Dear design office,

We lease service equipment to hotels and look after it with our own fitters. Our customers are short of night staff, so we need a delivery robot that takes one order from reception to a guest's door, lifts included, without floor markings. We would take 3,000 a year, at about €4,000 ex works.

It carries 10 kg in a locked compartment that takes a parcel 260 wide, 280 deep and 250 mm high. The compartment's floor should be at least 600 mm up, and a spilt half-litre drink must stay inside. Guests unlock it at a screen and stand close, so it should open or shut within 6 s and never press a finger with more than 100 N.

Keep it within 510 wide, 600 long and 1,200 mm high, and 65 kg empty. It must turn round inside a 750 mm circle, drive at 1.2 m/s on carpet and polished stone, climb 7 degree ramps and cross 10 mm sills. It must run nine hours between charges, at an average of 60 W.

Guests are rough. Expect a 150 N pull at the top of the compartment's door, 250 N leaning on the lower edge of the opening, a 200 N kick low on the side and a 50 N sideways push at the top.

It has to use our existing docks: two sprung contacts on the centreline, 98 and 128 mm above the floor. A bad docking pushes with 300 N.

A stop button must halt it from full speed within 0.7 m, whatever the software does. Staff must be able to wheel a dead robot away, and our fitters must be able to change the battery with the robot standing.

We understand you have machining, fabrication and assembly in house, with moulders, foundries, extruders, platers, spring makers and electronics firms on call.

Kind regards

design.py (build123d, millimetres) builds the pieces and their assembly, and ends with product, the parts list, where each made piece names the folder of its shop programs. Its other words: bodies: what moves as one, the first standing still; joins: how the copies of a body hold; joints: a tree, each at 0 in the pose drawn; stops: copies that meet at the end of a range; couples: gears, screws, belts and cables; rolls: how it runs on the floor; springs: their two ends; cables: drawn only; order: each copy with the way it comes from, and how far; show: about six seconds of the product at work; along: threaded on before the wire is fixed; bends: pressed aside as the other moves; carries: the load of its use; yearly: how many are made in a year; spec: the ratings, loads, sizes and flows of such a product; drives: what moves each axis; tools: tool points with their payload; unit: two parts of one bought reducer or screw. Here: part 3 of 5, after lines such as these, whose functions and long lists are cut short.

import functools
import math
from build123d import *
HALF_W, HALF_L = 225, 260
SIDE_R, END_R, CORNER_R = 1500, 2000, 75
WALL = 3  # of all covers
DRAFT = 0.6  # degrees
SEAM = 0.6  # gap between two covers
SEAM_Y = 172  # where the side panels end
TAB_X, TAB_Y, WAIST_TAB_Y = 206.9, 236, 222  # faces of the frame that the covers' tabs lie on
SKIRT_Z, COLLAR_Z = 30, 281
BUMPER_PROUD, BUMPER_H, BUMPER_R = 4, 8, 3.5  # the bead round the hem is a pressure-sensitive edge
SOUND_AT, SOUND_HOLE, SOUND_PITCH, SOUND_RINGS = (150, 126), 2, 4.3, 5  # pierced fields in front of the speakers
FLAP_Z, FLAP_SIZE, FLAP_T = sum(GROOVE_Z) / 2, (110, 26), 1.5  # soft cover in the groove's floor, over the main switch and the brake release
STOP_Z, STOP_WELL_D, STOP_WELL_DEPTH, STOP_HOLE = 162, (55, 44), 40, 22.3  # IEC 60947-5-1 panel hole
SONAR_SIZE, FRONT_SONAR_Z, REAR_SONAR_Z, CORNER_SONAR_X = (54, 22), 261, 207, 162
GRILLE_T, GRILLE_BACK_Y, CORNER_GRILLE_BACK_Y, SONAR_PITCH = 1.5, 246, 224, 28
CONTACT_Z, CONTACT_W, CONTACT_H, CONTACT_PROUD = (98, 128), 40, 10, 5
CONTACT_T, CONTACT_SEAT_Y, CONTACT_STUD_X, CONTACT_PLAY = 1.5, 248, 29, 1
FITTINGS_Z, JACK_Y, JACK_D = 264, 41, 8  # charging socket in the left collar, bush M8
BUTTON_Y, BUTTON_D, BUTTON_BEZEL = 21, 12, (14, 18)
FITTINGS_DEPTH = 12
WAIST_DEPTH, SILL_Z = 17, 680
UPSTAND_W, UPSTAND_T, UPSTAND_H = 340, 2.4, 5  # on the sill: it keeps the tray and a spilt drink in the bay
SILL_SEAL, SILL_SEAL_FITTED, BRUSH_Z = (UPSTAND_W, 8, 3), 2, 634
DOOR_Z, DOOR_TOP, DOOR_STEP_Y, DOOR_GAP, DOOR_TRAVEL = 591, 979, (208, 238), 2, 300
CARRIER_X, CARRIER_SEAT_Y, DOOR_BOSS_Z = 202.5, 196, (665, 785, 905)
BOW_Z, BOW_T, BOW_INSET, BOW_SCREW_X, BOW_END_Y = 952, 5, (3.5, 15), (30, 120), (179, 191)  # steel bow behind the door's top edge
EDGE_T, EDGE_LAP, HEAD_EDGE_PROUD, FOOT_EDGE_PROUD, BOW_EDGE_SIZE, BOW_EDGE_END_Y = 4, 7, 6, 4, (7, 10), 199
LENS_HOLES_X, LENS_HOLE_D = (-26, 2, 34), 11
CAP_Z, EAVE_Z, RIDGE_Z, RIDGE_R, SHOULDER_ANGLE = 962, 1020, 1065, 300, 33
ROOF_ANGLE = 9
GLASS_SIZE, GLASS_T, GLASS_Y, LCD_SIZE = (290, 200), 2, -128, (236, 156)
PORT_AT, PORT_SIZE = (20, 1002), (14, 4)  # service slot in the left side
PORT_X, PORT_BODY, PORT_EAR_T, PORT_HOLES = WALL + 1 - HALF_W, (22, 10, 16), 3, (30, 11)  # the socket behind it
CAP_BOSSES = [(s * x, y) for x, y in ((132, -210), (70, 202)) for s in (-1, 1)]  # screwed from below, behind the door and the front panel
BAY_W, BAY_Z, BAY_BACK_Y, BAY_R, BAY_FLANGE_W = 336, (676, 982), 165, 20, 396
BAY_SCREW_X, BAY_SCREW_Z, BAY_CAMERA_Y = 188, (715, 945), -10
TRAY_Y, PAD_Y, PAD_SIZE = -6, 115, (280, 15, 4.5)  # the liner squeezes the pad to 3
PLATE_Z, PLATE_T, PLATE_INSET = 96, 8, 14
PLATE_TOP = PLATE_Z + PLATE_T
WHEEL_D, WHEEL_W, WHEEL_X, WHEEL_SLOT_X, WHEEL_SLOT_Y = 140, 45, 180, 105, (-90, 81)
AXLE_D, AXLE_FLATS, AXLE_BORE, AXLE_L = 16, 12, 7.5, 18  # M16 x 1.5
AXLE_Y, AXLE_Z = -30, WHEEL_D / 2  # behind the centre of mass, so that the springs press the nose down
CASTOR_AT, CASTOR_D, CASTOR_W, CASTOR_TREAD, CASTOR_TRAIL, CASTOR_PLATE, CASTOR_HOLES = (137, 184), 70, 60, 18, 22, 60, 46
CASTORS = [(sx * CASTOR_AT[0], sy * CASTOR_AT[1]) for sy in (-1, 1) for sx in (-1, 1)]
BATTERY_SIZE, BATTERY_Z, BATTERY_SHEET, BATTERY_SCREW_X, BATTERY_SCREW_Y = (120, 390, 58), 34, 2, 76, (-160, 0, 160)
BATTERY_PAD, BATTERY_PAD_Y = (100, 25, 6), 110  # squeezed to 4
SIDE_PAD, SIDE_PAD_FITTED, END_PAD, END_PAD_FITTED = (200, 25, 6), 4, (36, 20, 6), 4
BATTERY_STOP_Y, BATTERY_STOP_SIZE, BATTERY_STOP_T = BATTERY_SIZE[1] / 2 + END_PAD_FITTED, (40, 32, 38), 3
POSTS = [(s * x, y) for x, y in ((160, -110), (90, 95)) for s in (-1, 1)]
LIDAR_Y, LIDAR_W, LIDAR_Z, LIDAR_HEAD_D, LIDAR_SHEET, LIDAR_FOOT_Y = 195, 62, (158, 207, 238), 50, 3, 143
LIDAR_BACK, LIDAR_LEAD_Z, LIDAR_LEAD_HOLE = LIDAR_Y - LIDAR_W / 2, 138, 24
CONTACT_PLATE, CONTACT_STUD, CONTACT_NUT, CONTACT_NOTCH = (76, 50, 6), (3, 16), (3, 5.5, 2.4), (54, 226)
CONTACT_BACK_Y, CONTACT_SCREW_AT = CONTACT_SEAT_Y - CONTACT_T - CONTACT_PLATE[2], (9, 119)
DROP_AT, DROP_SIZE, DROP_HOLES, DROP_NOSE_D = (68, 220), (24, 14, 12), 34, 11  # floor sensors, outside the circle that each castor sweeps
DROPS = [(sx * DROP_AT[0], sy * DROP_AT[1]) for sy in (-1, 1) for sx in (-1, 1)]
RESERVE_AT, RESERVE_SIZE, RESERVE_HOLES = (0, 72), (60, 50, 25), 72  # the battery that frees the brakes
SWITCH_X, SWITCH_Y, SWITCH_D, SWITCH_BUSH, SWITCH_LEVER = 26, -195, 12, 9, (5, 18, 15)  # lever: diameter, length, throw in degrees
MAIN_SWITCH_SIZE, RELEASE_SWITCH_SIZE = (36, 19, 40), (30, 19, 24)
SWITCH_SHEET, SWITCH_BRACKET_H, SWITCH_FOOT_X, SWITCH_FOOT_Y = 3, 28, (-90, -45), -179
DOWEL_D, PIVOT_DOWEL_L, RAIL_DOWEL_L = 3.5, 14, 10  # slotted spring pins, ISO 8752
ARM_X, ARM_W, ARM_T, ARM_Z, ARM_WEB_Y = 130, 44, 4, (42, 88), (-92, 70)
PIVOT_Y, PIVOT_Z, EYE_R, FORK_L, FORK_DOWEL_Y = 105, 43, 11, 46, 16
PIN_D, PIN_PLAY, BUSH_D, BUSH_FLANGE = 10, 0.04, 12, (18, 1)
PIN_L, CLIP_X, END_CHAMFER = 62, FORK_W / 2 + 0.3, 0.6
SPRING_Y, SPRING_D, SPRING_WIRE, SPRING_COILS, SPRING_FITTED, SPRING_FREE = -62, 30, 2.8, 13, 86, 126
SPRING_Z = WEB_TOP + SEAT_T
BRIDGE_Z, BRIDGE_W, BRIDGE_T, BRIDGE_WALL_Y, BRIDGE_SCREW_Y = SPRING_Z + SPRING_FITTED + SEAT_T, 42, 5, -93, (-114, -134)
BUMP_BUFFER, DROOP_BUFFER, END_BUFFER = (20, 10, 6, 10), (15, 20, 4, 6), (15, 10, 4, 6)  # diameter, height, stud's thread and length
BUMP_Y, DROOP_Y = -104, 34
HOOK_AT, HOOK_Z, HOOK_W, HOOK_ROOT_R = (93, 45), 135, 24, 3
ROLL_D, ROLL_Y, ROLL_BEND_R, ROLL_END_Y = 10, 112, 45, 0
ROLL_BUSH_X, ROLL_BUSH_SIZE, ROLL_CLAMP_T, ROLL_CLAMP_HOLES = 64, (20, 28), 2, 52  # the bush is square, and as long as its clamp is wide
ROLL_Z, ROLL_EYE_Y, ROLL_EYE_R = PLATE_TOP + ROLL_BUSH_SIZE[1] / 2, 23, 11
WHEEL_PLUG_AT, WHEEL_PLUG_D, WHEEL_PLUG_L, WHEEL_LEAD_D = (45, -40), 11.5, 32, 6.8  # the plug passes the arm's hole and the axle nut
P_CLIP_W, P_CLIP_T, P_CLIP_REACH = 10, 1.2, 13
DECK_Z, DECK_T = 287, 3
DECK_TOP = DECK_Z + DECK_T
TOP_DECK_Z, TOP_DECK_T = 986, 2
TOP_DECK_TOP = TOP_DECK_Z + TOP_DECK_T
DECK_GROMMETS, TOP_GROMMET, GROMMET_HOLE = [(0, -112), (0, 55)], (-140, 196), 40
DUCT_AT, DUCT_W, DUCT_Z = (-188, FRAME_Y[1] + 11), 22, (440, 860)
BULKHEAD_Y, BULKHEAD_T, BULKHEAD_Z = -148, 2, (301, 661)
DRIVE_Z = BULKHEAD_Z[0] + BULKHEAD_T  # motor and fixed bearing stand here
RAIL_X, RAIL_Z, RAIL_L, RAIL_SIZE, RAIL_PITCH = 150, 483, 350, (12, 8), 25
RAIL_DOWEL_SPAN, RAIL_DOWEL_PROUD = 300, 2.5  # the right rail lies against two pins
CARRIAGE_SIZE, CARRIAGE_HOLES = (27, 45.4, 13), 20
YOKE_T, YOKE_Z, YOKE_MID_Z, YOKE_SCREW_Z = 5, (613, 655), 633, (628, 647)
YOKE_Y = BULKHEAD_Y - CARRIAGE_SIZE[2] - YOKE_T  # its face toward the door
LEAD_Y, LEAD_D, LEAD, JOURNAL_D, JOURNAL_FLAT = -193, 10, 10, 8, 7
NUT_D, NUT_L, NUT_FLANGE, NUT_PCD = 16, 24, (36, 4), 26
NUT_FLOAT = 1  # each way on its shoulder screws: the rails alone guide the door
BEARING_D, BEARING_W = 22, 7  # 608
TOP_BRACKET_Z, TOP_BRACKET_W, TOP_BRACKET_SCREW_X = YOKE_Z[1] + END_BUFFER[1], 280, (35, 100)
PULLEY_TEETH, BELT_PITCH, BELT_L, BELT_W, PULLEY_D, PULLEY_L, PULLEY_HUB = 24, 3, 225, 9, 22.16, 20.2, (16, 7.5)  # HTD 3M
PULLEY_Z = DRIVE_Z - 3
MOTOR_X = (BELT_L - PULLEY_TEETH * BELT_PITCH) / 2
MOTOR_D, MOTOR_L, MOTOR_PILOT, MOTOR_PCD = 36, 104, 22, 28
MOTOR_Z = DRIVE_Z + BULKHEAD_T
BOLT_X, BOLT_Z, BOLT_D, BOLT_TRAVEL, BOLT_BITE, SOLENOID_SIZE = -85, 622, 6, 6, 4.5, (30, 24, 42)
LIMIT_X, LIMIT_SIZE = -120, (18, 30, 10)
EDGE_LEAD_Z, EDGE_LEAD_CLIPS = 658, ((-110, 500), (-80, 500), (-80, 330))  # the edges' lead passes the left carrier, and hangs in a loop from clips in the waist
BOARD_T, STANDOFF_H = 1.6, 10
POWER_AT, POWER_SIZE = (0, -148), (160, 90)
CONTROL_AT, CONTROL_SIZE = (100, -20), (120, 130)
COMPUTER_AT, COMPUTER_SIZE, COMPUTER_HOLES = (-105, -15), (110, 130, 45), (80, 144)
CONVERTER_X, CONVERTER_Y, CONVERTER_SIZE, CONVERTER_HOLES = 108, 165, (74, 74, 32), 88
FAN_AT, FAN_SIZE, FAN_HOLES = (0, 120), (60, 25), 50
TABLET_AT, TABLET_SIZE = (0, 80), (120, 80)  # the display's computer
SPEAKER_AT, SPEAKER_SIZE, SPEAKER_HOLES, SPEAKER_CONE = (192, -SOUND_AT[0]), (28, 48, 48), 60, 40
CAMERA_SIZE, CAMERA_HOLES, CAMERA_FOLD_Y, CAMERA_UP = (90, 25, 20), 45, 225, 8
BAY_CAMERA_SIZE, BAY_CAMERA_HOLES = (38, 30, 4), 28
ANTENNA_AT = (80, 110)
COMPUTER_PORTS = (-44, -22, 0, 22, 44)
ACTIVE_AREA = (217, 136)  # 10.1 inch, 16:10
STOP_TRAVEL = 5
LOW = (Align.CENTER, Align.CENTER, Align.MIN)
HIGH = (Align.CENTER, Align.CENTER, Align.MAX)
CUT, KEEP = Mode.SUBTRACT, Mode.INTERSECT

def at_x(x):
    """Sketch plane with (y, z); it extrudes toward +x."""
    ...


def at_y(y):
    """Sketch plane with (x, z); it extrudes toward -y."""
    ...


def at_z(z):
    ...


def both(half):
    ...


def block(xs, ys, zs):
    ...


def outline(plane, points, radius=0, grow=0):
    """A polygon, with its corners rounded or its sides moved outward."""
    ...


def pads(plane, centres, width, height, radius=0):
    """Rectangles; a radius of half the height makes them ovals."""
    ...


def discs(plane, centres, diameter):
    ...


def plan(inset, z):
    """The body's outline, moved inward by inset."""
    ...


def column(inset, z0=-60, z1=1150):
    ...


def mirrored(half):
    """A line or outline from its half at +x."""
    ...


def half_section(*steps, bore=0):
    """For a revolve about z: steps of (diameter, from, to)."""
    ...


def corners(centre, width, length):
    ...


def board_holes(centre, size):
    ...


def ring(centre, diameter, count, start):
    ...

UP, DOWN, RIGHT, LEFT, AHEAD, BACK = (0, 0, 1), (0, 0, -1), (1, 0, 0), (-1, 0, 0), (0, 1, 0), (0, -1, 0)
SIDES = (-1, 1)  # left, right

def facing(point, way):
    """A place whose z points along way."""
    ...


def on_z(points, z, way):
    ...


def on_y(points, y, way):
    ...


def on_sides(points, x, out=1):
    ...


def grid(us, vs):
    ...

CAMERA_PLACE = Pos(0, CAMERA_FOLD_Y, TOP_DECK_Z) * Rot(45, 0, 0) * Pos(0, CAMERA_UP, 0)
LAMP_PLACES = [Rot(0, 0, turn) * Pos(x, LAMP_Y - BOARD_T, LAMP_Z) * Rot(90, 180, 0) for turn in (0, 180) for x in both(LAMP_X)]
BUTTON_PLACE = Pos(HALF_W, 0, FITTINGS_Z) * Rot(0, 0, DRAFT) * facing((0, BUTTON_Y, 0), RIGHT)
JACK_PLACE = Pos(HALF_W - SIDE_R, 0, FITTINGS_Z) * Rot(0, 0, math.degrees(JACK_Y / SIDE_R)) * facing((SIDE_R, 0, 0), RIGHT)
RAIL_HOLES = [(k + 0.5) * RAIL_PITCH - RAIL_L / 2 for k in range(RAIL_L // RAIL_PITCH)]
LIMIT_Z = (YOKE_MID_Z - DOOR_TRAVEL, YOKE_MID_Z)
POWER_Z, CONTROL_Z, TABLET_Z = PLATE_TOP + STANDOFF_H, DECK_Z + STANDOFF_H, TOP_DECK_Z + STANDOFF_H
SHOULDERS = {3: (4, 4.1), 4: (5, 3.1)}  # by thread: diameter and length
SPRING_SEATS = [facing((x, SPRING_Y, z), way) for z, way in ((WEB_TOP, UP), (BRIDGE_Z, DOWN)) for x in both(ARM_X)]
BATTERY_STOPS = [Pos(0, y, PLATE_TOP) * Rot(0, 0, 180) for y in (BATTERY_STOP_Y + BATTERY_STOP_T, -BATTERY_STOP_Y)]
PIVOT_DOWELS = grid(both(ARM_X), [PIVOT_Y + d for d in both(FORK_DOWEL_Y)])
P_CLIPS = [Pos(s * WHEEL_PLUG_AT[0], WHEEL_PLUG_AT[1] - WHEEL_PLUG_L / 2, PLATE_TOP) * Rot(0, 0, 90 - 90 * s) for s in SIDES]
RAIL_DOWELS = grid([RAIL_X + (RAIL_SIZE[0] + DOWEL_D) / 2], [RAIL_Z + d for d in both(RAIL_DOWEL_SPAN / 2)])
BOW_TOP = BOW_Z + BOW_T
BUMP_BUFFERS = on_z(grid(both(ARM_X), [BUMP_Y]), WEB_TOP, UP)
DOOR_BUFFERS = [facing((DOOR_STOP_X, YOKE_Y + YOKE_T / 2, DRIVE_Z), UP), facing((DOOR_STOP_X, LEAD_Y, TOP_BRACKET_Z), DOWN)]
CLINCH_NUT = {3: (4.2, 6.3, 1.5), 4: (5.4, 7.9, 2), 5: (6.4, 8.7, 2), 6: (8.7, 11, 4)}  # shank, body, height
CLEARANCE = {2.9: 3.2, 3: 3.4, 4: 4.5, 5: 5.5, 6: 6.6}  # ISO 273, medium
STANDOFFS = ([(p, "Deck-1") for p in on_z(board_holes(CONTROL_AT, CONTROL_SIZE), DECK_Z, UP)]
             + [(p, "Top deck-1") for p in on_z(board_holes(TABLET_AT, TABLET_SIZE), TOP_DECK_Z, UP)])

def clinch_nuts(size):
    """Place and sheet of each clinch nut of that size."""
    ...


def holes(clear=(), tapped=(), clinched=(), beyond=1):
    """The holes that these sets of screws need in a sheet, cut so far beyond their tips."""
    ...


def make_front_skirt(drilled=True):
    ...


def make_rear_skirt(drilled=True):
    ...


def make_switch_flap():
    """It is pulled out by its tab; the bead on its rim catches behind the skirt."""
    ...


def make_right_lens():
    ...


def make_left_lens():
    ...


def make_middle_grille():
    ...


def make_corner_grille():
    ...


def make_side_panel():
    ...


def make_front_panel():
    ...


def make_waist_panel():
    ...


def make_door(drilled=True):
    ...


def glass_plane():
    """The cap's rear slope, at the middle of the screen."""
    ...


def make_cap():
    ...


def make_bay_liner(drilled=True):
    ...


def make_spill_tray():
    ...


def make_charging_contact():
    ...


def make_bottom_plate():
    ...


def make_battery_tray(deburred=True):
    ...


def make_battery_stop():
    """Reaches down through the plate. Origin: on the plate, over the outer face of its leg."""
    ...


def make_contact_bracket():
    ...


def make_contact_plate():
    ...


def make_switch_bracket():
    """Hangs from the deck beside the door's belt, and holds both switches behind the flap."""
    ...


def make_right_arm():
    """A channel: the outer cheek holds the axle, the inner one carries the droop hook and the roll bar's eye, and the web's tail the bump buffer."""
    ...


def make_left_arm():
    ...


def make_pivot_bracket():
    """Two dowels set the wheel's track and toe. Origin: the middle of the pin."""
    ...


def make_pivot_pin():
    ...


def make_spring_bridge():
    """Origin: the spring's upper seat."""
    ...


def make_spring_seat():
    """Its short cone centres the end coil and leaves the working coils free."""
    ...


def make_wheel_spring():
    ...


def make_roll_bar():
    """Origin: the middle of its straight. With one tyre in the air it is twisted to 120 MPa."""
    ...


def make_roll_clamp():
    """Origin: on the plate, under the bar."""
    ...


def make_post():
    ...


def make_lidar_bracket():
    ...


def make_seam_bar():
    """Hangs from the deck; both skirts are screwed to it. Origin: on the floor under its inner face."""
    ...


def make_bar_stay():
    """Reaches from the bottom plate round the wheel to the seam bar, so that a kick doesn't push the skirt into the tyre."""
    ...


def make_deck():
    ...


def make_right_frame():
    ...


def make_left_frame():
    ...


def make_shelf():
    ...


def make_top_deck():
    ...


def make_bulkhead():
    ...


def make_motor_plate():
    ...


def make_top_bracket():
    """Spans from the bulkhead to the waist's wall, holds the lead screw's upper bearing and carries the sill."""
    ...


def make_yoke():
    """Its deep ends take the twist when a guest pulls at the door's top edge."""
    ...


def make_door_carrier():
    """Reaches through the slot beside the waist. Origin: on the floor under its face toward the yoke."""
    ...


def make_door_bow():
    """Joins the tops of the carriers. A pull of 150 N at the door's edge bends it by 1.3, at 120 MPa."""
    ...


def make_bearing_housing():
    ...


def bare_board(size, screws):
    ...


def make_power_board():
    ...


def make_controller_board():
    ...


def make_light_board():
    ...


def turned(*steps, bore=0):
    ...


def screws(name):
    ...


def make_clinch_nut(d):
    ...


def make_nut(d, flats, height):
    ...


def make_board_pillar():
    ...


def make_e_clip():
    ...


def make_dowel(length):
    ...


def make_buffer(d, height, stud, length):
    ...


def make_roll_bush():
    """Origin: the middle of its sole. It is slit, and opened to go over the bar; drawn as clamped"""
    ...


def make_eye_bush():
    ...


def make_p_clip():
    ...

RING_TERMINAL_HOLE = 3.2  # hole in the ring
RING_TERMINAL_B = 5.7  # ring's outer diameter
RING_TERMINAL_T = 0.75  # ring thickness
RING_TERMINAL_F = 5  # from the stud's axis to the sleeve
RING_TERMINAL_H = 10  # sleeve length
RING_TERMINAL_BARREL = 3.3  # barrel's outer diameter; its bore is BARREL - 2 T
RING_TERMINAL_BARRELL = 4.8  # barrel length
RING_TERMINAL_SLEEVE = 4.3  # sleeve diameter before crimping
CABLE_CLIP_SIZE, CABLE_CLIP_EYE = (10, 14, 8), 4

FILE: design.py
def make_ring_terminal_terminal():
    with BuildPart() as terminal:
        with BuildSketch():
            Circle(RING_TERMINAL_B / 2)
            with Locations((RING_TERMINAL_F / 2 - 0.1, 0)):
                Rectangle(RING_TERMINAL_F - 0.2, 0.85 * RING_TERMINAL_BARREL)  # the neck, which runs into the barrel
            Circle(RING_TERMINAL_HOLE / 2, mode=Mode.SUBTRACT)
        extrude(amount=RING_TERMINAL_T)
        with BuildSketch(Plane.YZ.offset(RING_TERMINAL_F - 0.8)):
            with Locations((0, RING_TERMINAL_BARREL / 2)):
                Circle(RING_TERMINAL_BARREL / 2)
                Circle(RING_TERMINAL_BARREL / 2 - RING_TERMINAL_T, mode=Mode.SUBTRACT)
        extrude(amount=RING_TERMINAL_BARRELL)
    return terminal.part


def make_ring_terminal_sleeve():
    with BuildPart() as sleeve:
        with BuildSketch(Plane.YZ.offset(RING_TERMINAL_F)):
            with Locations((0, RING_TERMINAL_BARREL / 2)):
                Circle(RING_TERMINAL_SLEEVE / 2)
                Circle(RING_TERMINAL_BARREL / 2 + 0.03, mode=Mode.SUBTRACT)
        extrude(amount=RING_TERMINAL_H)
        fillet(sleeve.edges().filter_by(GeomType.CIRCLE).group_by(Axis.X)[-1].sort_by(SortBy.RADIUS)[-1], 0.2)
    return sleeve.part


def make_cable_clip():
    with BuildPart() as clip:
        add(case(CABLE_CLIP_SIZE, 1))
        extrude(discs(at_y(0), [(0, CABLE_CLIP_EYE)], CABLE_CLIP_EYE), CABLE_CLIP_SIZE[1], both=True, mode=CUT)
        extrude(pads(at_z(CABLE_CLIP_EYE), [(0, 0)], 1.5, CABLE_CLIP_SIZE[1]), CABLE_CLIP_SIZE[2], mode=CUT)
    return clip.part


# The hub wheel's origin is its axle's shoulder; z points outward.
HUB_Z = WHEEL_X - ARM_X - ARM_W / 2
HUB_FACES = [HUB_Z + d for d in both(WHEEL_W / 2)]
HUB_D, HUB_BEARING = 116, (20, 32, 7)  # 6804, each drawn as one ring
HUB_BEARING_Z = (HUB_FACES[0], HUB_FACES[1] - 2 - HUB_BEARING[2])
BRAKE_D, BRAKE_Z, BRAKE_GAP = 72, (HUB_Z - 8, HUB_Z + 11), 0.2  # inside the stack; coil, springs and armature are drawn as one, released


def make_wheel_stator():
    """Hollow axle with the driver and encoder disc and the wound stack."""
    with BuildPart() as stator:
        revolve(half_section((AXLE_D, -AXLE_L, 0)), Axis.Z)
        Box(2 * AXLE_D, AXLE_FLATS, 2 * AXLE_L, mode=KEEP)
        revolve(half_section((HUB_BEARING[0], 0, HUB_FACES[1] - 2.5)), Axis.Z)
        revolve(half_section((70, HUB_Z - 13.5, HUB_Z - 12)), Axis.Z)
        revolve(half_section((98, HUB_Z - 11, HUB_Z + 12), bore=BRAKE_D + 1), Axis.Z)
        revolve(half_section((BRAKE_D + 2, HUB_Z - 11, BRAKE_Z[0])), Axis.Z)
        revolve(half_section((AXLE_BORE, -AXLE_L, HUB_Z - 6)), Axis.Z, mode=CUT)
    return stator.part


def make_wheel_rotor():
    z0, z1 = HUB_FACES
    with BuildPart() as rotor:
        revolve(half_section((HUB_D, z0, z1)), Axis.Z)
        revolve(half_section((HUB_BEARING[1], z0, z0 + 7), (99.5, z0 + 7, z1 - 9), (HUB_BEARING[1], z1 - 9, z1 - 2)), Axis.Z, mode=CUT)
    return rotor.part


def make_tyre():
    with BuildPart() as tyre:
        revolve(half_section((WHEEL_D, *HUB_FACES), bore=HUB_D), Axis.Z)
        fillet(tyre.edges().filter_by(GeomType.CIRCLE).sort_by(SortBy.RADIUS)[-2:], 6)
        for z in (HUB_Z - 9, HUB_Z, HUB_Z + 9):
            revolve(half_section((WHEEL_D, z - 1, z + 1), bore=WHEEL_D - 3), Axis.Z, mode=CUT)
    return tyre.part


# A castor's origin is the top of its plate; it trails toward -y.
CASTOR_AXLE = (-CASTOR_TRAIL, CASTOR_D / 2 - PLATE_Z)
CASTOR_GAP = CASTOR_W / 2 - CASTOR_TREAD


def make_castor_plate():
    with BuildPart() as plate:
        extrude(pads(at_z(0), [(0, 0)], CASTOR_PLATE, CASTOR_PLATE, 4), -2)
        extrude(discs(at_z(0), corners((0, 0), CASTOR_HOLES, CASTOR_HOLES), 5.5), -2, mode=CUT)
        revolve(half_section((10, -36, -9), (43, -9, 0)), Axis.Z)  # swivel pin and ball race
    return plate.part


def make_castor_body():
    with BuildPart() as body:
        extrude(discs(at_x(0), [CASTOR_AXLE], CASTOR_D - 8), CASTOR_GAP - 0.3, both=True)
        revolve(half_section((22, -55, -20), (40, -20, -9.2)), Axis.Z)
        extrude(discs(at_x(0), [CASTOR_AXLE], 8), CASTOR_W / 2 - 4, both=True)
        revolve(half_section((10.2, -36.2, 0)), Axis.Z, mode=CUT)
    return body.part


def make_castor_wheel():
    with BuildPart() as wheel:
        Cylinder(CASTOR_D / 2, CASTOR_TREAD, align=LOW)
        fillet(wheel.edges().filter_by(GeomType.CIRCLE), 3)
        revolve(half_section((CASTOR_D - 18, CASTOR_TREAD - 1.5, CASTOR_TREAD), bore=18), Axis.Z, mode=CUT)
        Cylinder(4.1, CASTOR_TREAD - 3.8, align=LOW, mode=CUT)
    return wheel.part


def case(size, radius, lugs=(), d=4):
    """A boxed unit, on a foot 2 thick if it has holes for screws."""
    with BuildPart() as unit:
        extrude(pads(at_z(0), [(0, 0)], *size[:2], radius), size[2])
        if lugs:
            extrude(pads(at_z(0), [(0, 0)], *(2 * max(p[k] for p in lugs) + 3 * d for k in (0, 1)), 2), 2)
            extrude(discs(at_z(0), lugs, CLEARANCE[d]), 2, mode=CUT)
    return unit.part


def make_battery():
    with BuildPart() as battery:
        Box(*BATTERY_SIZE, align=LOW)
        fillet(battery.edges(), 4)
    return battery.part


def finned(size, lugs):
    with BuildPart() as unit:
        add(case(size, 3, lugs))
        with Locations((0, 0, size[2])), GridLocations(8, 1, size[0] // 8 - 1, 1):
            Box(4, size[1], 6, align=HIGH, mode=CUT)
    return unit.part


def make_computer():
    with BuildPart() as computer:
        add(finned(COMPUTER_SIZE, corners((0, 0), *COMPUTER_HOLES)))
        extrude(pads(at_x(COMPUTER_SIZE[0] / 2), grid(COMPUTER_PORTS, [20]), 14, 10), -8, mode=CUT)
    return computer.part

def make_display_computer():
    with BuildPart() as board:
        add(bare_board(TABLET_SIZE, board_holes((0, 0), TABLET_SIZE)))
        extrude(pads(at_z(BOARD_T), [(0, 0)], 36, 36, 1), 9)  # heat sink
        extrude(pads(at_z(BOARD_T), grid([0], both(TABLET_SIZE[1] / 2 - 4)), 90, 8), 8)  # rows of sockets
        extrude(pads(at_z(BOARD_T), grid(both(TABLET_SIZE[0] / 2 - 4), [0]), 8, 50), 8)
    return board.part


def make_fan():
    size, height = FAN_SIZE
    with BuildPart() as fan:  # rotor and frame as one
        extrude(pads(at_z(0), [(0, 0)], size, size, 4), height)
        extrude(discs(at_z(0), corners((0, 0), FAN_HOLES, FAN_HOLES), 4.5), height, mode=CUT)
        revolve(half_section((size - 3, 0, height), bore=26), Axis.Z, mode=CUT)
        with Locations((0, 0, 1)), PolarLocations(21, 4):
            Box(18, 2, 2)
        with Locations((0, 0, 14)), PolarLocations(18, 7):
            Box(18, 1, 15, rotation=(40, 0, 0))
    return fan.part


def make_lidar():
    z0, z1, z2 = LIDAR_Z
    with BuildPart() as lidar:
        extrude(pads(at_z(z0), [(0, LIDAR_Y)], LIDAR_W, LIDAR_W, 6), z1 - z0)
        extrude(discs(at_z(z1), [(0, LIDAR_Y)], LIDAR_HEAD_D), z2 - z1, taper=3)
        add(holes(tapped=["Lidar"]), mode=CUT)
    return lidar.part


def make_depth_camera():
    w, h, deep = CAMERA_SIZE
    with BuildPart() as camera:
        extrude(pads(at_z(0), [(0, 0)], w, h, 6), -deep)
        extrude(discs(at_z(-deep), grid(LENS_HOLES_X, [0]), 13), -1)
        extrude(discs(at_z(0), grid(both(CAMERA_HOLES / 2), [4]), 3), -6, mode=CUT)
    return camera.part


def make_bay_camera():
    with BuildPart() as camera:
        add(case(BAY_CAMERA_SIZE, 2))
        extrude(discs(at_z(0), grid(both(BAY_CAMERA_HOLES / 2), [0]), 3.4), BAY_CAMERA_SIZE[2], mode=CUT)
        Cylinder(6, TOP_DECK_T + 1, align=HIGH)
    return camera.part


def make_sonar():
    """Its face is stuck to the rim of a grille; each transducer stands in its rubber boot in a chamber of its own."""
    with BuildPart() as sonar:
        extrude(pads(at_z(0), [(0, 0)], *SONAR_SIZE, SONAR_SIZE[1] / 2), -8)
        extrude(discs(at_z(0), grid(both(SONAR_PITCH / 2), [0]), 18), 11)
    return sonar.part


def make_speaker():
    """It faces +x."""
    with BuildPart() as speaker:
        add(case(SPEAKER_SIZE, 2, grid([0], both(SPEAKER_HOLES / 2)), 3))
        extrude(discs(at_x(SPEAKER_SIZE[0] / 2), [(0, SOUND_AT[1] - PLATE_TOP)], SPEAKER_CONE), -5, taper=65, mode=CUT)
    return speaker.part


def make_service_socket():
    """USB Type-C receptacle, IEC 62680-1-3. Its nose fills the cap's slot and ends flush with the skin, so that a plug goes fully home."""
    (w, h), (span, back), nose = PORT_SIZE, PORT_HOLES, WALL + 0.2
    with BuildPart() as socket:
        add(case(PORT_BODY, 2))
        extrude(pads(at_y(0), [(0, back)], span + 8, 9, 2), PORT_EAR_T / 2, both=True)
        extrude(discs(at_y(0), grid(both(span / 2), [back]), CLEARANCE[2.9]), PORT_EAR_T, both=True, mode=CUT)
        extrude(pads(at_z(0), [(0, 0)], w - 0.4, h - 0.4, h / 2), -nose)
        extrude(pads(at_z(-nose), [(0, 0)], 8.34, 2.56, 1.28), 6.2, mode=CUT)
        extrude(pads(at_z(6.2 - nose), [(0, 0)], 6.69, 0.7), -4.45)
    return socket.part


def make_screen_glass():
    with BuildPart() as glass:  # one pane; its clear field is drawn with the display
        extrude(pads(at_z(0), [(0, 0)], *GLASS_SIZE, 8), -GLASS_T)
        extrude(pads(at_z(0), [(0, 0)], *ACTIVE_AREA), -GLASS_T, mode=CUT)
    return glass.part


def make_display():
    with BuildPart() as display:
        extrude(pads(at_z(0), [(0, 0)], *ACTIVE_AREA), -GLASS_T)
        extrude(pads(at_z(-GLASS_T), [(0, 0)], *LCD_SIZE, 3), -8)
    return display.part


def make_stop_body():
    with BuildPart() as body:
        revolve(half_section((22, -13, 0), (29.5, 0, 11)), Axis.Z)
        revolve(half_section((18.3, 10 - STOP_TRAVEL, 11)), Axis.Z, mode=CUT)
    return body.part


def make_stop_head():
    with BuildPart() as head:
        revolve(half_section((18, 10, 20), (30, 20, 39)), Axis.Z)
        fillet(head.faces().sort_by(Axis.Z)[-1].edges(), 6)
    return head.part


def make_stop_contacts():
    with BuildPart() as contacts:
        extrude(pads(at_z(-13), [(0, 0)], 29.5, 29.5, 2), -6)
        extrude(pads(at_z(-19), grid([0], both(5)), 38, 9.7), -28)
    return contacts.part


def toggle_switch(size):
    """Origin: the shoulder of its bush. The lever, which is thrown along the groove, is drawn with the case"""
    d, length, throw = SWITCH_LEVER
    with BuildPart() as switch:
        extrude(pads(at_z(0), [(0, 0)], *size[:2], 1.5), -size[2])
        Cylinder(SWITCH_D / 2, SWITCH_BUSH, align=LOW)
        with Locations(Pos(0, 0, SWITCH_BUSH - 1) * Rot(0, throw, 0)):
            Cylinder(d / 2, length + 1, align=LOW)
        fillet(switch.faces().sort_by(Axis.Z)[-1].edges(), 2)
    return switch.part


def make_floor_sensor():
    """Its nose looks down through the bottom plate."""
    with BuildPart() as sensor:
        add(case(DROP_SIZE, 2, grid(both(DROP_HOLES / 2), [0]), 3))
        Cylinder(DROP_NOSE_D / 2, PLATE_T, align=HIGH)
    return sensor.part


# The pressure-sensitive edges are hollow rubber profiles, cut to length; each is drawn solid and as it lies

def make_bumper_edge():
    with BuildPart() as edge:
        extrude(plan(-BUMPER_PROUD, SKIRT_Z), BUMPER_H)
        fillet(edge.edges().filter_by(GeomType.CIRCLE), BUMPER_R)
        add(column(0), mode=CUT)
        split(bisect_by=at_y(SEAM), keep=Keep.BOTTOM)
    return edge.part


def make_door_head_edge():
    """It is stuck inside the door, and its bead reaches up behind the cap's rim."""
    line = [(SEAM_Y + DOOR_GAP, CAP_Z - DOOR_GAP), (DOOR_STEP_Y[0], CAP_Z - DOOR_GAP), (DOOR_STEP_Y[1], DOOR_TOP), (HALF_L, DOOR_TOP)]
    with BuildPart() as edge:
        for inset, proud in ((WALL + 1.2, HEAD_EDGE_PROUD), (WALL, 0)):
            with BuildPart():
                extrude(outline(at_x(0), [(y, z + proud) for y, z in line] + [(y, max(z - EDGE_LAP, BOW_TOP)) for y, z in line[::-1]]), HALF_W, both=True)
                add(column(inset), mode=KEEP)
        add(column(WALL + EDGE_T), mode=CUT)
    return edge.part


def make_door_foot_edge():
    with BuildPart() as edge:
        extrude(plan(WALL, DOOR_Z - FOOT_EDGE_PROUD), FOOT_EDGE_PROUD + EDGE_LAP)
        add(column(WALL + EDGE_T), mode=CUT)
        fillet(edge.edges().group_by(Axis.Z)[0], 1.5)
        split(bisect_by=at_y(SEAM_Y + DOOR_GAP), keep=Keep.BOTTOM)
    return edge.part


def make_bow_edge():
    w, h = BOW_EDGE_SIZE
    with BuildPart() as edge:
        extrude(plan(BOW_INSET[1] - w, BOW_Z), -h)
        add(column(BOW_INSET[1]), mode=CUT)
        fillet(edge.edges().group_by(Axis.Z)[0], 3)
        split(bisect_by=at_y(BOW_EDGE_END_Y), keep=Keep.BOTTOM)
    return edge.part


def rail_section(play):
    (w, h), waist = RAIL_SIZE, RAIL_SIZE[0] / 2 - 1
    return outline(at_y(0), mirrored([(w / 2, 0), (w / 2, 3.6), (waist, 4.6), (waist, 5.4), (w / 2, 6.4), (w / 2, h)]), grow=play)


def make_rail():
    with BuildPart() as rail:
        extrude(rail_section(0), RAIL_L / 2, both=True)
        with Locations(*[(0, y, RAIL_SIZE[1]) for y in RAIL_HOLES]):
            CounterBoreHole(1.75, 3, 4.5)
    return rail.part


def make_carriage():
    w, length, h = CARRIAGE_SIZE
    with BuildPart() as carriage:
        add(block(both(w / 2), both(16.2), (3, h)))
        add(block(both(w / 2 - 0.4), both(length / 2), (3, h - 0.5)))
        extrude(rail_section(0.1), length, both=True, mode=CUT)
        extrude(discs(at_z(h), corners((0, 0), CARRIAGE_HOLES, CARRIAGE_HOLES), 3), -3.5, mode=CUT)
    return carriage.part


def make_lead_screw():
    """Origin: the underside of the fixed bearing."""
    top = TOP_BRACKET_Z + BULKHEAD_T - DRIVE_Z
    with BuildPart() as screw:
        revolve(half_section((JOURNAL_D, -22, BEARING_W), (LEAD_D, BEARING_W, top - 0.3), (JOURNAL_D, top - 0.3, top + BEARING_W + 1)), Axis.Z)
        ends = screw.edges().filter_by(GeomType.CIRCLE).sort_by(Axis.Z)
        chamfer([ends[0], ends[-1]], 0.5)
        add(block((JOURNAL_FLAT - JOURNAL_D / 2, 5), both(5), (-22, -3)), mode=CUT)
    return screw.part


def make_lead_nut():
    with BuildPart() as nut:
        revolve(half_section((NUT_D, NUT_FLANGE[1] - NUT_L, 0), (NUT_FLANGE[0], 0, NUT_FLANGE[1]), bore=LEAD_D + 0.2), Axis.Z)
        extrude(discs(at_z(0), ring((0, 0), NUT_PCD, 4, 45), SHOULDERS[3][0] + 2 * NUT_FLOAT), NUT_FLANGE[1], mode=CUT)
    return nut.part


def make_door_motor():
    with BuildPart() as motor:  # encoder, can, gearbox, pilot
        revolve(half_section((MOTOR_D - 3, -MOTOR_L, 14 - MOTOR_L), (MOTOR_D - 0.2, 14 - MOTOR_L, -33), (MOTOR_D, -33, 0), (MOTOR_PILOT, 0, 2.5)), Axis.Z)
        revolve(half_section((JOURNAL_D + 0.1, -12.2, 2.5)), Axis.Z, mode=CUT)
        extrude(discs(at_z(0), ring((0, 0), MOTOR_PCD, 4, 45), 3), -7, mode=CUT)
    return motor.part


def make_motor_shaft():
    with BuildPart() as shaft:
        revolve(half_section((JOURNAL_D, -12, 20)), Axis.Z)
        chamfer(shaft.faces().sort_by(Axis.Z)[-1].edges(), 0.5)
        add(block((JOURNAL_FLAT - JOURNAL_D / 2, 5), both(5), (4, 20)), mode=CUT)
    return shaft.part


BELT_MID = (PULLEY_HUB[1] + PULLEY_L) / 2


def make_pulley():
    hub, hub_l = PULLEY_HUB
    with BuildPart() as pulley:
        revolve(half_section((hub, 0, hub_l), (26, hub_l, hub_l + 1.2), (PULLEY_D, hub_l + 1.2, PULLEY_L - 1.2), (26, PULLEY_L - 1.2, PULLEY_L), bore=JOURNAL_D), Axis.Z)
        extrude(discs(at_z(hub_l + 1.2), ring((0, 0), PULLEY_D - 0.6, PULLEY_TEETH, 0), 1.9), PULLEY_L - hub_l - 2.4, mode=CUT)
        extrude(discs(at_x(0), [(0, hub_l / 2)], 4), hub, mode=CUT)
    return pulley.part


def make_belt():
    with BuildPart() as belt:  # without its teeth
        with BuildSketch():
            SlotCenterToCenter(MOTOR_X, PULLEY_D + 2.4)
            SlotCenterToCenter(MOTOR_X, PULLEY_D, mode=CUT)
        extrude(amount=BELT_W / 2, both=True)
    return belt.part


def make_solenoid():
    with BuildPart() as solenoid:
        add(case(SOLENOID_SIZE, 1.5))
        Cylinder(BOLT_D / 2 + 0.1, 24 + BOLT_TRAVEL, align=LOW, mode=CUT)
        extrude(discs(at_z(0), grid(both(10), [0]), 3), 6, mode=CUT)
    return solenoid.part


def make_door_bolt():
    with BuildPart() as bolt:
        revolve(half_section((BOLT_D, -BULKHEAD_T - CARRIAGE_SIZE[2] - BOLT_BITE, 24)), Axis.Z)
        chamfer(bolt.faces().sort_by(Axis.Z)[0].edges(), 1)
    return bolt.part


def make_limit_switch():
    with BuildPart() as switch:
        add(case(LIMIT_SIZE, 1))
        extrude(discs(at_z(0), grid([0], both(10)), 3.4), LIMIT_SIZE[2], mode=CUT)
    return switch.part


def make_brush_strip():
    with BuildPart() as strip:
        extrude(plan(WALL - 1, 0), 4)  # the door bends the bristles by 1
        extrude(plan(WAIST_DEPTH, 0), 4, mode=CUT)
        add(block(both(BAY_W / 2), (0, -HALF_L), (0, 4)), mode=KEEP)
    return strip.part


def make_power_button():
    w, h = BUTTON_BEZEL
    with BuildPart() as button:
        Cylinder(BUTTON_D / 2, FITTINGS_DEPTH, align=HIGH)
        extrude(pads(at_z(0), [(0, 0)], w, h, 1), 1)
        extrude(pads(at_z(1), [(0, 0)], w - 3, h - 3, 1), 0.6)
    return button.part


def make_charging_socket():
    """For a barrel plug 5.5 x 2.5, IEC 60130-10."""
    with BuildPart() as socket:
        revolve(half_section((JACK_D, -FITTINGS_DEPTH, 0), (JACK_D + 3, 0, 1.5)), Axis.Z)
        revolve(half_section((5.8, -8, 1.5), bore=2.5), Axis.Z, mode=CUT)
        Cylinder(2, 1.5, align=LOW, mode=CUT)
    return socket.part


def make_grommet(sheet, hole=GROMMET_HOLE):
    lip = 1.15 * hole
    return turned((lip, -2, 0), (hole, 0, sheet), (lip, sheet, sheet + 2), bore=hole - 4)


def make_cable_duct():
    with BuildPart() as duct:  # channel and clip-on lid as one
        add(case((DUCT_W, DUCT_W, DUCT_Z[1] - DUCT_Z[0]), 1.5))
        extrude(pads(at_z(0), [(0, 0)], DUCT_W - 2, DUCT_W - 2), DUCT_Z[1], mode=CUT)
    return duct.part


# ---------------------------------------------------------------- assembly

HERE, TURNED = Location(), Rot(0, 0, 180)
HUBS = on_sides([(AXLE_Y, AXLE_Z)], ARM_X + ARM_W / 2)
PIVOTS = [(s * ARM_X, PIVOT_Y, PIVOT_Z) for s in SIDES]
PIN_ENDS = [facing(p, (s, 0, 0)) for p in PIVOTS for s in SIDES]
CASTOR_PLACES = on_z(CASTORS, PLATE_Z, UP)
CASTOR_WHEELS = [p * facing((s * CASTOR_GAP, *CASTOR_AXLE), (s, 0, 0)) for p in CASTOR_PLACES for s in SIDES]
STOP_PLACE = facing((0, STOP_WELL_DEPTH - HALF_L, STOP_Z), BACK)
MIDDLE_GRILLES = [Pos(0, 0, FRONT_SONAR_Z), TURNED * Pos(0, 0, REAR_SONAR_Z)]
CORNER_GRILLES = [Pos(0, 0, FRONT_SONAR_Z) * Rot(0, turn, 0) for turn in (0, 180)]
SONARS = ([p * facing((CORNER_SONAR_X, CORNER_GRILLE_BACK_Y, 0), AHEAD) for p in CORNER_GRILLES]
          + [p * facing((0, GRILLE_BACK_Y, 0), AHEAD) for p in MIDDLE_GRILLES])
HOUSINGS = [Pos(0, LEAD_Y, z) for z in (DRIVE_Z, TOP_BRACKET_Z + BULKHEAD_T)]
PULLEYS = on_z(grid((0, MOTOR_X), [LEAD_Y]), PULLEY_Z, DOWN)
MOTOR_PLACE = facing((MOTOR_X, LEAD_Y, MOTOR_Z), DOWN)
TO_REAR = Rot(0, 0, 90)  # turns flats and set screws toward the door
BOLT_PLACE = facing((BOLT_X, BULKHEAD_Y + BULKHEAD_T, BOLT_Z), AHEAD)
TRAY_PLACE = Pos(0, -SEAM_Y, BAY_Z[0] + WALL) * Rot(DRAFT, 0, 0) * Pos(0, SEAM_Y + TRAY_Y, 0)
ANTENNAS = [Pos(x, 0, RIDGE_Z - WALL) * Rot(180 - ROOF_ANGLE, 0, 0) * Pos(0, -ANTENNA_AT[1], 0) for x in both(ANTENNA_AT[0])]
PORT_PLACE = facing((PORT_X, *PORT_AT), RIGHT)
SPEAKERS = [Pos(x, SPEAKER_AT[1], PLATE_TOP) * turn for x, turn in zip(both(SPEAKER_AT[0]), (TURNED, HERE))]
ROLL_BUSHES = on_z(grid(both(ROLL_BUSH_X), [ROLL_Y]), PLATE_TOP, UP)
WHEEL_PLUG_Z = PLATE_TOP + P_CLIP_T + WHEEL_PLUG_D / 2
WHEEL_PLUGS = on_y(grid(both(WHEEL_PLUG_AT[0]), [WHEEL_PLUG_Z]), WHEEL_PLUG_AT[1], AHEAD)
RELEASE_PLACE, SWITCH_PLACE = on_y(grid(both(SWITCH_X), [FLAP_Z]), SWITCH_Y, BACK)
# A contact's lead is clamped between two nuts on its right stud, so that no plastic lies in the joint
CONTACT_STUDS = on_y(grid(both(CONTACT_STUD_X), CONTACT_Z), CONTACT_SEAT_Y, BACK)
CONTACT_NUTS = [p * Pos(0, 0, CONTACT_SEAT_Y - CONTACT_BACK_Y) for p in CONTACT_STUDS]
RING_TERMINALS = [p * Pos(0, 0, CONTACT_NUT[2]) * Rot(0, 0, turn) for p, turn in zip(CONTACT_NUTS[2:], (55, 90))]
END_PADS = [facing((0, y, PLATE_TOP - BATTERY_STOP_SIZE[2] + END_PAD[1] / 2 + 2), BACK) for y in (BATTERY_STOP_Y, -BATTERY_SIZE[1] / 2)]  # on the front stop, and on the pack's tail
SIDE_PADS = on_sides([(0, BATTERY_Z + BATTERY_SIZE[2] / 2)], BATTERY_SIZE[0] / 2 + SIDE_PAD_FITTED, -1)
CABLE_CLIPS = [Pos(0, END_R - HALF_L, z) * Rot(0, 0, math.degrees(x / END_R)) * facing((0, WAIST_DEPTH + WALL - END_R, 0), AHEAD) for x, z in EDGE_LEAD_CLIPS]

if __name__ == "__main__":
    side_panel, right_lens, left_lens = make_side_panel(), make_right_lens(), make_left_lens()
    middle_grille, corner_grille, sonar = make_middle_grille(), make_corner_grille(), make_sonar()
    contact, light_board, post, seam_bar = make_charging_contact(), make_light_board(), make_post(), make_seam_bar()
    pivot_bracket, pivot_pin, bridge, spring = make_pivot_bracket(), make_pivot_pin(), make_spring_bridge(), make_wheel_spring()
    bush = turned((BUSH_D, -ARM_T, 0), (BUSH_FLANGE[0], 0, BUSH_FLANGE[1]), bore=PIN_D)
    e_clip, bump_buffer, end_buffer = make_e_clip(), make_buffer(*BUMP_BUFFER), make_buffer(*END_BUFFER)
    stator, rotor, tyre, axle_nut = make_wheel_stator(), make_wheel_rotor(), make_tyre(), make_nut(AXLE_D, 24, 8)
    hub_bearing = turned((HUB_BEARING[1], 0, HUB_BEARING[2]), bore=HUB_BEARING[0] + 0.06)
    castor_plate, castor_body, castor_wheel = make_castor_plate(), make_castor_body(), make_castor_wheel()
    carrier, housing, rail, carriage, pulley, limit = make_door_carrier(), make_bearing_housing(), make_rail(), make_carriage(), make_pulley(), make_limit_switch()
    inner_ring, outer_ring = turned((12.5, 0, BEARING_W), bore=JOURNAL_D), turned((BEARING_D, 0, BEARING_W), bore=13)
    set_screw, pillar, standoff = turned((4, -5, 0)), make_board_pillar(), turned((CLINCH_NUT[3][0], 0, STANDOFF_H), bore=3)
    door_insert, cap_insert, stay = turned((4, -6, 0), bore=3), turned((5, -8, 0), bore=4), make_bar_stay()
    converter = finned(CONVERTER_SIZE, grid(both(CONVERTER_HOLES / 2), [0]))
    speaker, antenna, battery_pad = make_speaker(), case((80, 20, 1), 2), case(BATTERY_PAD, 1)
    battery_stop, spring_seat, pivot_dowel, rail_dowel = make_battery_stop(), make_spring_seat(), make_dowel(PIVOT_DOWEL_L), make_dowel(RAIL_DOWEL_L)
    roll_bush, roll_clamp, droop_buffer, p_clip = make_roll_bush(), make_roll_clamp(), make_buffer(*DROOP_BUFFER), make_p_clip()
    eye_bush, terminal_sleeve = make_eye_bush(), make_ring_terminal_sleeve()
    wheel_plug, wheel_socket = turned((WHEEL_PLUG_D, 0, WHEEL_PLUG_L - 8), (9, WHEEL_PLUG_L - 8, WHEEL_PLUG_L)), turned((WHEEL_PLUG_D, -WHEEL_PLUG_L, 0))
    contact_stud, contact_nut, ring_terminal = turned((CONTACT_STUD[0], 0, CONTACT_STUD[1])), make_nut(*CONTACT_NUT), make_ring_terminal_terminal()
    bumper_edge, floor_sensor, cable_clip, switch_nut = make_bumper_edge(), make_floor_sensor(), make_cable_clip(), make_nut(SWITCH_D, 15, 2)
    side_pad, end_pad = case(SIDE_PAD, 1), case(END_PAD, 1)
    brake_magnet, brake_disc = turned((BRAKE_D, *BRAKE_Z), bore=HUB_BEARING[0]), turned((BRAKE_D, BRAKE_Z[1] + BRAKE_GAP, HUB_BEARING_Z[1]), bore=44)
    assembly = Compound(children=[
        HERE * make_bottom_plate(),  # Bottom plate-1
        HERE * make_front_skirt(),  # Front skirt-1
        TURNED * make_rear_skirt(),  # Rear skirt-1
        *[p * side_panel for p in (TURNED, HERE)],  # Side panel
        HERE * make_front_panel(),  # Front panel-1
        TURNED * make_waist_panel(),  # Waist panel-1
        TURNED * make_door(),  # Door-1
        HERE * make_cap(),  # Cap-1
        HERE * make_bay_liner(),  # Bay liner-1
        TRAY_PLACE * make_spill_tray(),  # Spill tray-1
        *[p * right_lens for p in (HERE, TURNED)],  # Right lens
        *[p * left_lens for p in (HERE, TURNED)],  # Left lens
        *[p * middle_grille for p in MIDDLE_GRILLES],  # Middle grille
        *[p * corner_grille for p in CORNER_GRILLES],  # Corner grille
        *[p * contact for p in on_y(grid([0], CONTACT_Z), CONTACT_SEAT_Y, AHEAD)],  # Charging contact
        HERE * make_contact_plate(),  # Contact plate-1
        HERE * make_contact_bracket(),  # Contact bracket-1
        HERE * make_switch_bracket(),  # Switch bracket-1
        TURNED * Pos(0, 0, FLAP_Z) * make_switch_flap(),  # Switch flap-1
        HERE * make_battery_tray(),  # Battery tray-1
        *[p * battery_stop for p in BATTERY_STOPS],  # Battery stop
        HERE * make_left_arm(),  # Left arm-1
        HERE * make_right_arm(),  # Right arm-1
        *[Pos(p) * pivot_bracket for p in PIVOTS],  # Pivot bracket
        *[facing(p, RIGHT) * pivot_pin for p in PIVOTS],  # Pivot pin
        *[Pos(x, SPRING_Y, BRIDGE_Z) * bridge for x in both(ARM_X)],  # Spring bridge
        *[p * spring_seat for p in SPRING_SEATS],  # Spring seat
        *[Pos(x, SPRING_Y, SPRING_Z) * spring for x in both(ARM_X)],  # Wheel spring
        Pos(0, ROLL_Y, ROLL_Z) * make_roll_bar(),  # Roll bar-1
        *[p * roll_clamp for p in ROLL_BUSHES],  # Roll clamp
        *[p * post for p in on_z(POSTS, PLATE_TOP, UP)],  # Post
        HERE * make_lidar_bracket(),  # Lidar bracket-1
        *[p * Pos(TAB_X, 0, 0) * seam_bar for p in (TURNED, HERE)],  # Seam bar
        *[p * stay for p in (TURNED, HERE)],  # Bar stay
        HERE * make_deck(),  # Deck-1
        HERE * make_left_frame(),  # Left frame-1
        HERE * make_right_frame(),  # Right frame-1
        HERE * make_shelf(),  # Shelf-1
        HERE * make_top_deck(),  # Top deck-1
        HERE * make_bulkhead(),  # Bulkhead-1
        Pos(MOTOR_X, LEAD_Y, DRIVE_Z) * make_motor_plate(),  # Motor plate-1
        HERE * make_top_bracket(),  # Top bracket-1
        HERE * make_yoke(),  # Yoke-1
        *[Pos(x, YOKE_Y, 0) * carrier for x in both(CARRIER_X)],  # Door carrier
        HERE * make_door_bow(),  # Door bow-1
        *[p * housing for p in HOUSINGS],  # Bearing housing
        Pos(*POWER_AT, POWER_Z) * make_power_board(),  # Power board-1
        Pos(*CONTROL_AT, CONTROL_Z) * make_controller_board(),  # Controller board-1
        *[p * light_board for p in LAMP_PLACES],  # Light board
        *[p * stator for p in HUBS],  # Wheel stator
        *[p * rotor for p in HUBS],  # Wheel rotor
        *[p * tyre for p in HUBS],  # Tyre
        *[p * Pos(0, 0, z) * hub_bearing for p in HUBS for z in HUB_BEARING_Z],  # Hub bearing
        *[p * brake_magnet for p in HUBS],  # Brake magnet
        *[p * brake_disc for p in HUBS],  # Brake disc
        *[p * Pos(0, 0, -ARM_T) * Rot(180, 0, 0) * axle_nut for p in HUBS],  # Axle nut
        *[p * Pos(0, 0, ARM_W / 2) * bush for p in PIN_ENDS],  # Pivot bush
        *[p * Pos(0, 0, CLIP_X) * e_clip for p in PIN_ENDS],  # E-clip
        *[p * pivot_dowel for p in on_z(PIVOT_DOWELS, PLATE_TOP, UP)],  # Pivot dowel
        *[p * bump_buffer for p in BUMP_BUFFERS],  # Bump buffer
        *[Pos(x, DROOP_Y, PLATE_TOP) * droop_buffer for x in both(HOOK_AT[0])],  # Droop buffer
        *[p * roll_bush for p in ROLL_BUSHES],  # Roll bush
        *[p * eye_bush for p in on_y(grid(both(ARM_X), [ROLL_Z]), ROLL_EYE_Y, AHEAD)],  # Eye bush
        *[p * wheel_plug for p in WHEEL_PLUGS],  # Wheel plug
        *[p * wheel_socket for p in WHEEL_PLUGS],  # Wheel socket
        *[p * p_clip for p in P_CLIPS],  # P-clip
        *[p * castor_plate for p in CASTOR_PLACES],  # Castor plate
        *[p * castor_body for p in CASTOR_PLACES],  # Castor body
        *[p * castor_wheel for p in CASTOR_WHEELS],  # Castor wheel
        *[p * rail for p in on_y(grid(both(RAIL_X), [RAIL_Z]), BULKHEAD_Y, BACK)],  # Rail
        *[p * rail_dowel for p in on_y(RAIL_DOWELS, BULKHEAD_Y - RAIL_DOWEL_PROUD, BACK)],  # Rail dowel
        *[p * carriage for p in on_y(grid(both(RAIL_X), [YOKE_MID_Z]), BULKHEAD_Y, BACK)],  # Carriage
        HOUSINGS[0] * TO_REAR.inverse() * make_lead_screw(),  # Lead screw-1

        Pos(0, LEAD_Y, YOKE_Z[1]) * make_lead_nut(),  # Lead nut-1
        *[p * inner_ring for p in HOUSINGS],  # Inner ring
        *[p * outer_ring for p in HOUSINGS],  # Outer ring
        Pos(0, LEAD_Y, PULLEY_Z) * turned((12, 0, DRIVE_Z - PULLEY_Z), bore=JOURNAL_D + 0.2),  # Spacer sleeve-1
        MOTOR_PLACE * make_door_motor(),  # Door motor-1
        MOTOR_PLACE * TO_REAR * make_motor_shaft(),  # Motor shaft-1
        *[p * TO_REAR * pulley for p in PULLEYS],  # Pulley
        *[p * TO_REAR * facing((PULLEY_HUB[0] / 2, 0, PULLEY_HUB[1] / 2), RIGHT) * set_screw for p in PULLEYS],  # Set screw
        Pos(MOTOR_X / 2, LEAD_Y, PULLEY_Z - BELT_MID) * make_belt(),  # Belt-1
        *[p * end_buffer for p in DOOR_BUFFERS],  # Door buffer
        BOLT_PLACE * make_solenoid(),  # Solenoid-1
        BOLT_PLACE * make_door_bolt(),  # Door bolt-1
        *[p * limit for p in on_y(grid([LIMIT_X], LIMIT_Z), BULKHEAD_Y, BACK)],  # Limit sensor
        Pos(0, 0, BRUSH_Z) * make_brush_strip(),  # Brush strip-1
        facing((0, -SEAM_Y - SILL_SEAL_FITTED, SILL_Z + UPSTAND_H - SILL_SEAL[1] / 2), AHEAD) * case(SILL_SEAL, 0),  # Sill seal-1
        Pos(0, PAD_Y, BAY_Z[0]) * case(PAD_SIZE, 1),  # Liner pad-1
        *[p * battery_pad for p in on_z(grid([0], both(BATTERY_PAD_Y)), PLATE_Z, DOWN)],  # Battery pad
        Pos(0, 0, BATTERY_Z) * make_battery(),  # Battery-1
        *[p * side_pad for p in SIDE_PADS],  # Battery side pad
        *[p * end_pad for p in END_PADS],  # Battery end pad
        Pos(*RESERVE_AT, PLATE_TOP) * case(RESERVE_SIZE, 3, grid(both(RESERVE_HOLES / 2), [0])),  # Reserve battery-1
        SWITCH_PLACE * toggle_switch(MAIN_SWITCH_SIZE),  # Main switch-1
        RELEASE_PLACE * toggle_switch(RELEASE_SWITCH_SIZE),  # Release switch-1
        SWITCH_PLACE * Pos(0, 0, SWITCH_SHEET) * switch_nut,  # Main switch nut-1
        RELEASE_PLACE * Pos(0, 0, SWITCH_SHEET) * switch_nut,  # Release switch nut-1
        *[p * contact_stud for p in CONTACT_STUDS],  # Contact stud
        *[p * contact_nut for p in CONTACT_NUTS + [q * Pos(0, 0, RING_TERMINAL_T) for q in RING_TERMINALS]],  # Contact nut
        *[p * ring_terminal for p in RING_TERMINALS],  # Ring terminal
        *[p * terminal_sleeve for p in RING_TERMINALS],  # Terminal sleeve
        *[p * bumper_edge for p in (HERE, TURNED)],  # Bumper edge
        *[p * floor_sensor for p in on_z(DROPS, PLATE_TOP, UP)],  # Floor sensor
        TURNED * make_door_head_edge(),  # Door head edge-1
        TURNED * make_door_foot_edge(),  # Door foot edge-1
        TURNED * make_bow_edge(),  # Bow edge-1
        *[p * cable_clip for p in CABLE_CLIPS],  # Cable clip
        TURNED * BUTTON_PLACE * make_power_button(),  # Power button-1
        TURNED * BUTTON_PLACE * facing((0, 0, -WALL), DOWN) * Rot(0, 0, 30) * make_nut(BUTTON_D, 15, 2),  # Power button nut-1
        TURNED * JACK_PLACE * make_charging_socket(),  # Charging socket-1
        TURNED * JACK_PLACE * facing((0, 0, -WALL), DOWN) * make_nut(JACK_D, 11, 2),  # Charging socket nut-1
        Pos(*COMPUTER_AT, DECK_TOP) * make_computer(),  # Navigation computer-1
        Pos(CONVERTER_X, CONVERTER_Y, DECK_TOP) * converter,  # Converter 24 V-1
        Pos(-CONVERTER_X, CONVERTER_Y, DECK_TOP) * converter,  # Converter 12 V-1
        Pos(*FAN_AT, DECK_TOP) * make_fan(),  # Fan-1
        HERE * make_lidar(),  # Lidar-1
        CAMERA_PLACE * make_depth_camera(),  # Depth camera-1
        Pos(0, BAY_CAMERA_Y, TOP_DECK_TOP) * make_bay_camera(),  # Bay camera-1
        *[p * sonar for p in SONARS],  # Sonar
        Pos(*TABLET_AT, TABLET_Z) * make_display_computer(),  # Display computer-1
        *[p * speaker for p in SPEAKERS],  # Speaker
        *[p * antenna for p in ANTENNAS],  # Antenna
        PORT_PLACE * make_service_socket(),  # Service socket-1
        glass_plane().location * make_screen_glass(),  # Screen glass-1
        glass_plane().location * make_display(),  # Display-1
        STOP_PLACE * make_stop_body(),  # Stop body-1
        STOP_PLACE * make_stop_head(),  # Stop head-1
        STOP_PLACE * turned((29, -WALL - 6, -WALL), bore=22),  # Stop nut-1
        STOP_PLACE * make_stop_contacts(),  # Stop contacts-1
        *[p * make_grommet(DECK_T) for p in on_z(DECK_GROMMETS, DECK_Z, UP)],  # Deck grommet
        Pos(*TOP_GROMMET, TOP_DECK_Z) * make_grommet(TOP_DECK_T),  # Top grommet-1
        facing((0, LIDAR_BACK, LIDAR_LEAD_Z), BACK) * make_grommet(LIDAR_SHEET, LIDAR_LEAD_HOLE),  # Lidar grommet-1
        Pos(*DUCT_AT, DUCT_Z[0]) * make_cable_duct(),  # Cable duct-1
        *[p * pillar for p in on_z(board_holes(POWER_AT, POWER_SIZE), PLATE_TOP, UP)],  # Board pillar
        *[p * standoff for p, _ in STANDOFFS],  # Standoff
        *[p * door_insert for p in on_y(grid(both(CARRIER_X), DOOR_BOSS_Z), -CARRIER_SEAT_Y, AHEAD)],  # Door insert
        *[p * cap_insert for p in on_z(CAP_BOSSES, TOP_DECK_TOP, DOWN)],  # Cap insert
        *[p * make_clinch_nut(3) for p, _ in clinch_nuts(3)],  # Clinch nut M3
        *[p * make_clinch_nut(4) for p, _ in clinch_nuts(4)],  # Clinch nut M4
        *[p * make_clinch_nut(5) for p, _ in clinch_nuts(5)],  # Clinch nut M5
        *[p * make_clinch_nut(6) for p, _ in clinch_nuts(6)],  # Clinch nut M6
        *screws("Castor screw"),  # Castor screw
        *screws("Pivot screw"),  # Pivot screw
        *screws("Bridge screw"),  # Bridge screw
        *screws("Tray screw"),  # Tray screw
        *screws("Battery stop screw"),  # Battery stop screw
        *screws("Seat screw"),  # Seat screw
        *screws("Post foot screw"),  # Post foot screw
        *screws("Post head screw"),  # Post head screw
        *screws("Lidar foot screw"),  # Lidar foot screw
        *screws("Lidar screw"),  # Lidar screw
        *screws("Power board screw"),  # Power board screw
        *screws("Bar screw"),  # Bar screw
        *screws("Stay foot screw"),  # Stay foot screw
        *screws("Stay head screw"),  # Stay head screw
        *screws("Controller screw"),  # Controller screw
        *screws("Computer screw"),  # Computer screw
        *screws("Converter screw"),  # Converter screw
        *screws("Fan screw"),  # Fan screw
        *screws("Frame foot screw"),  # Frame foot screw
        *screws("Frame head screw"),  # Frame head screw
        *screws("Bulkhead screw"),  # Bulkhead screw
        *screws("Shelf screw"),  # Shelf screw
        *screws("Rail screw"),  # Rail screw
        *screws("Carriage screw"),  # Carriage screw
        *screws("Lead nut screw"),  # Lead nut screw
        *screws("Lower housing screw"),  # Lower housing screw
        *screws("Upper housing screw"),  # Upper housing screw
        *screws("Motor screw"),  # Motor screw
        *screws("Motor plate screw"),  # Motor plate screw
        *screws("Top bracket screw"),  # Top bracket screw
        *screws("Solenoid screw"),  # Solenoid screw
        *screws("Limit screw"),  # Limit screw
        *screws("Camera screw"),  # Camera screw
        *screws("Bay camera screw"),  # Bay camera screw
        *screws("Speaker screw"),  # Speaker screw
        *screws("Display computer screw"),  # Display computer screw
        *screws("Liner screw"),  # Liner screw
        *screws("Waist foot screw"),  # Waist foot screw
        *screws("Waist head screw"),  # Waist head screw
        *screws("Door screw"),  # Door screw
        *screws("Bow screw"),  # Bow screw
        *screws("Bow end screw"),  # Bow end screw
        *screws("Yoke screw"),  # Yoke screw
        *screws("Side foot screw"),  # Side foot screw
        *screws("Front foot screw"),  # Front foot screw
        *screws("Cap screw"),  # Cap screw
        *screws("Slit screw"),  # Slit screw
        *screws("Service socket screw"),  # Service socket screw
        *screws("Seam screw"),  # Seam screw
        *screws("Light board screw"),  # Light board screw
        *screws("Contact screw"),  # Contact screw
        *screws("Contact bracket screw"),  # Contact bracket screw
        *screws("Roll clamp screw"),  # Roll clamp screw
        *screws("P-clip screw"),  # P-clip screw
        *screws("Floor sensor screw"),  # Floor sensor screw
        *screws("Reserve screw"),  # Reserve screw
        *screws("Switch bracket screw"),  # Switch bracket screw
    ])


# ---------------------------------------------------------------- harness
# Each lead is drawn as one strand to its socket, without its cores, plug, ring lug or ties

def lead(d, *line, colour="black", ends_on="frame", bends=1, diameters=5):
    """A cable along these corners, each rounded over so many diameters; its end and so many of its last bends belong to the body ends_on."""
    line = [Vector(p) for p in line]
    legs = [b - a for a, b in zip(line, line[1:])]
    room = [leg.length * (0.9 if k in (0, len(legs) - 1) else 0.47) for k, leg in enumerate(legs)]
    stops = [(line[0], legs[0])]
    for k, (corner, a, b) in enumerate(zip(line[1:], legs, legs[1:])):
        reach = min(diameters * d, room[k], room[k + 1])
        stops += [(corner - a.normalized() * reach, a), (corner + b.normalized() * reach, b)]
    stops.append((line[-1], legs[-1]))
    return {"d": d, "finish": colour + " rubber",
            "through": [[ends_on if k >= len(stops) - 1 - 2 * bends else "frame", list(p), list(way.normalized())] for k, (p, way) in enumerate(stops)]}


def rise(a, z):
    return [a, (*a[:2], z)]
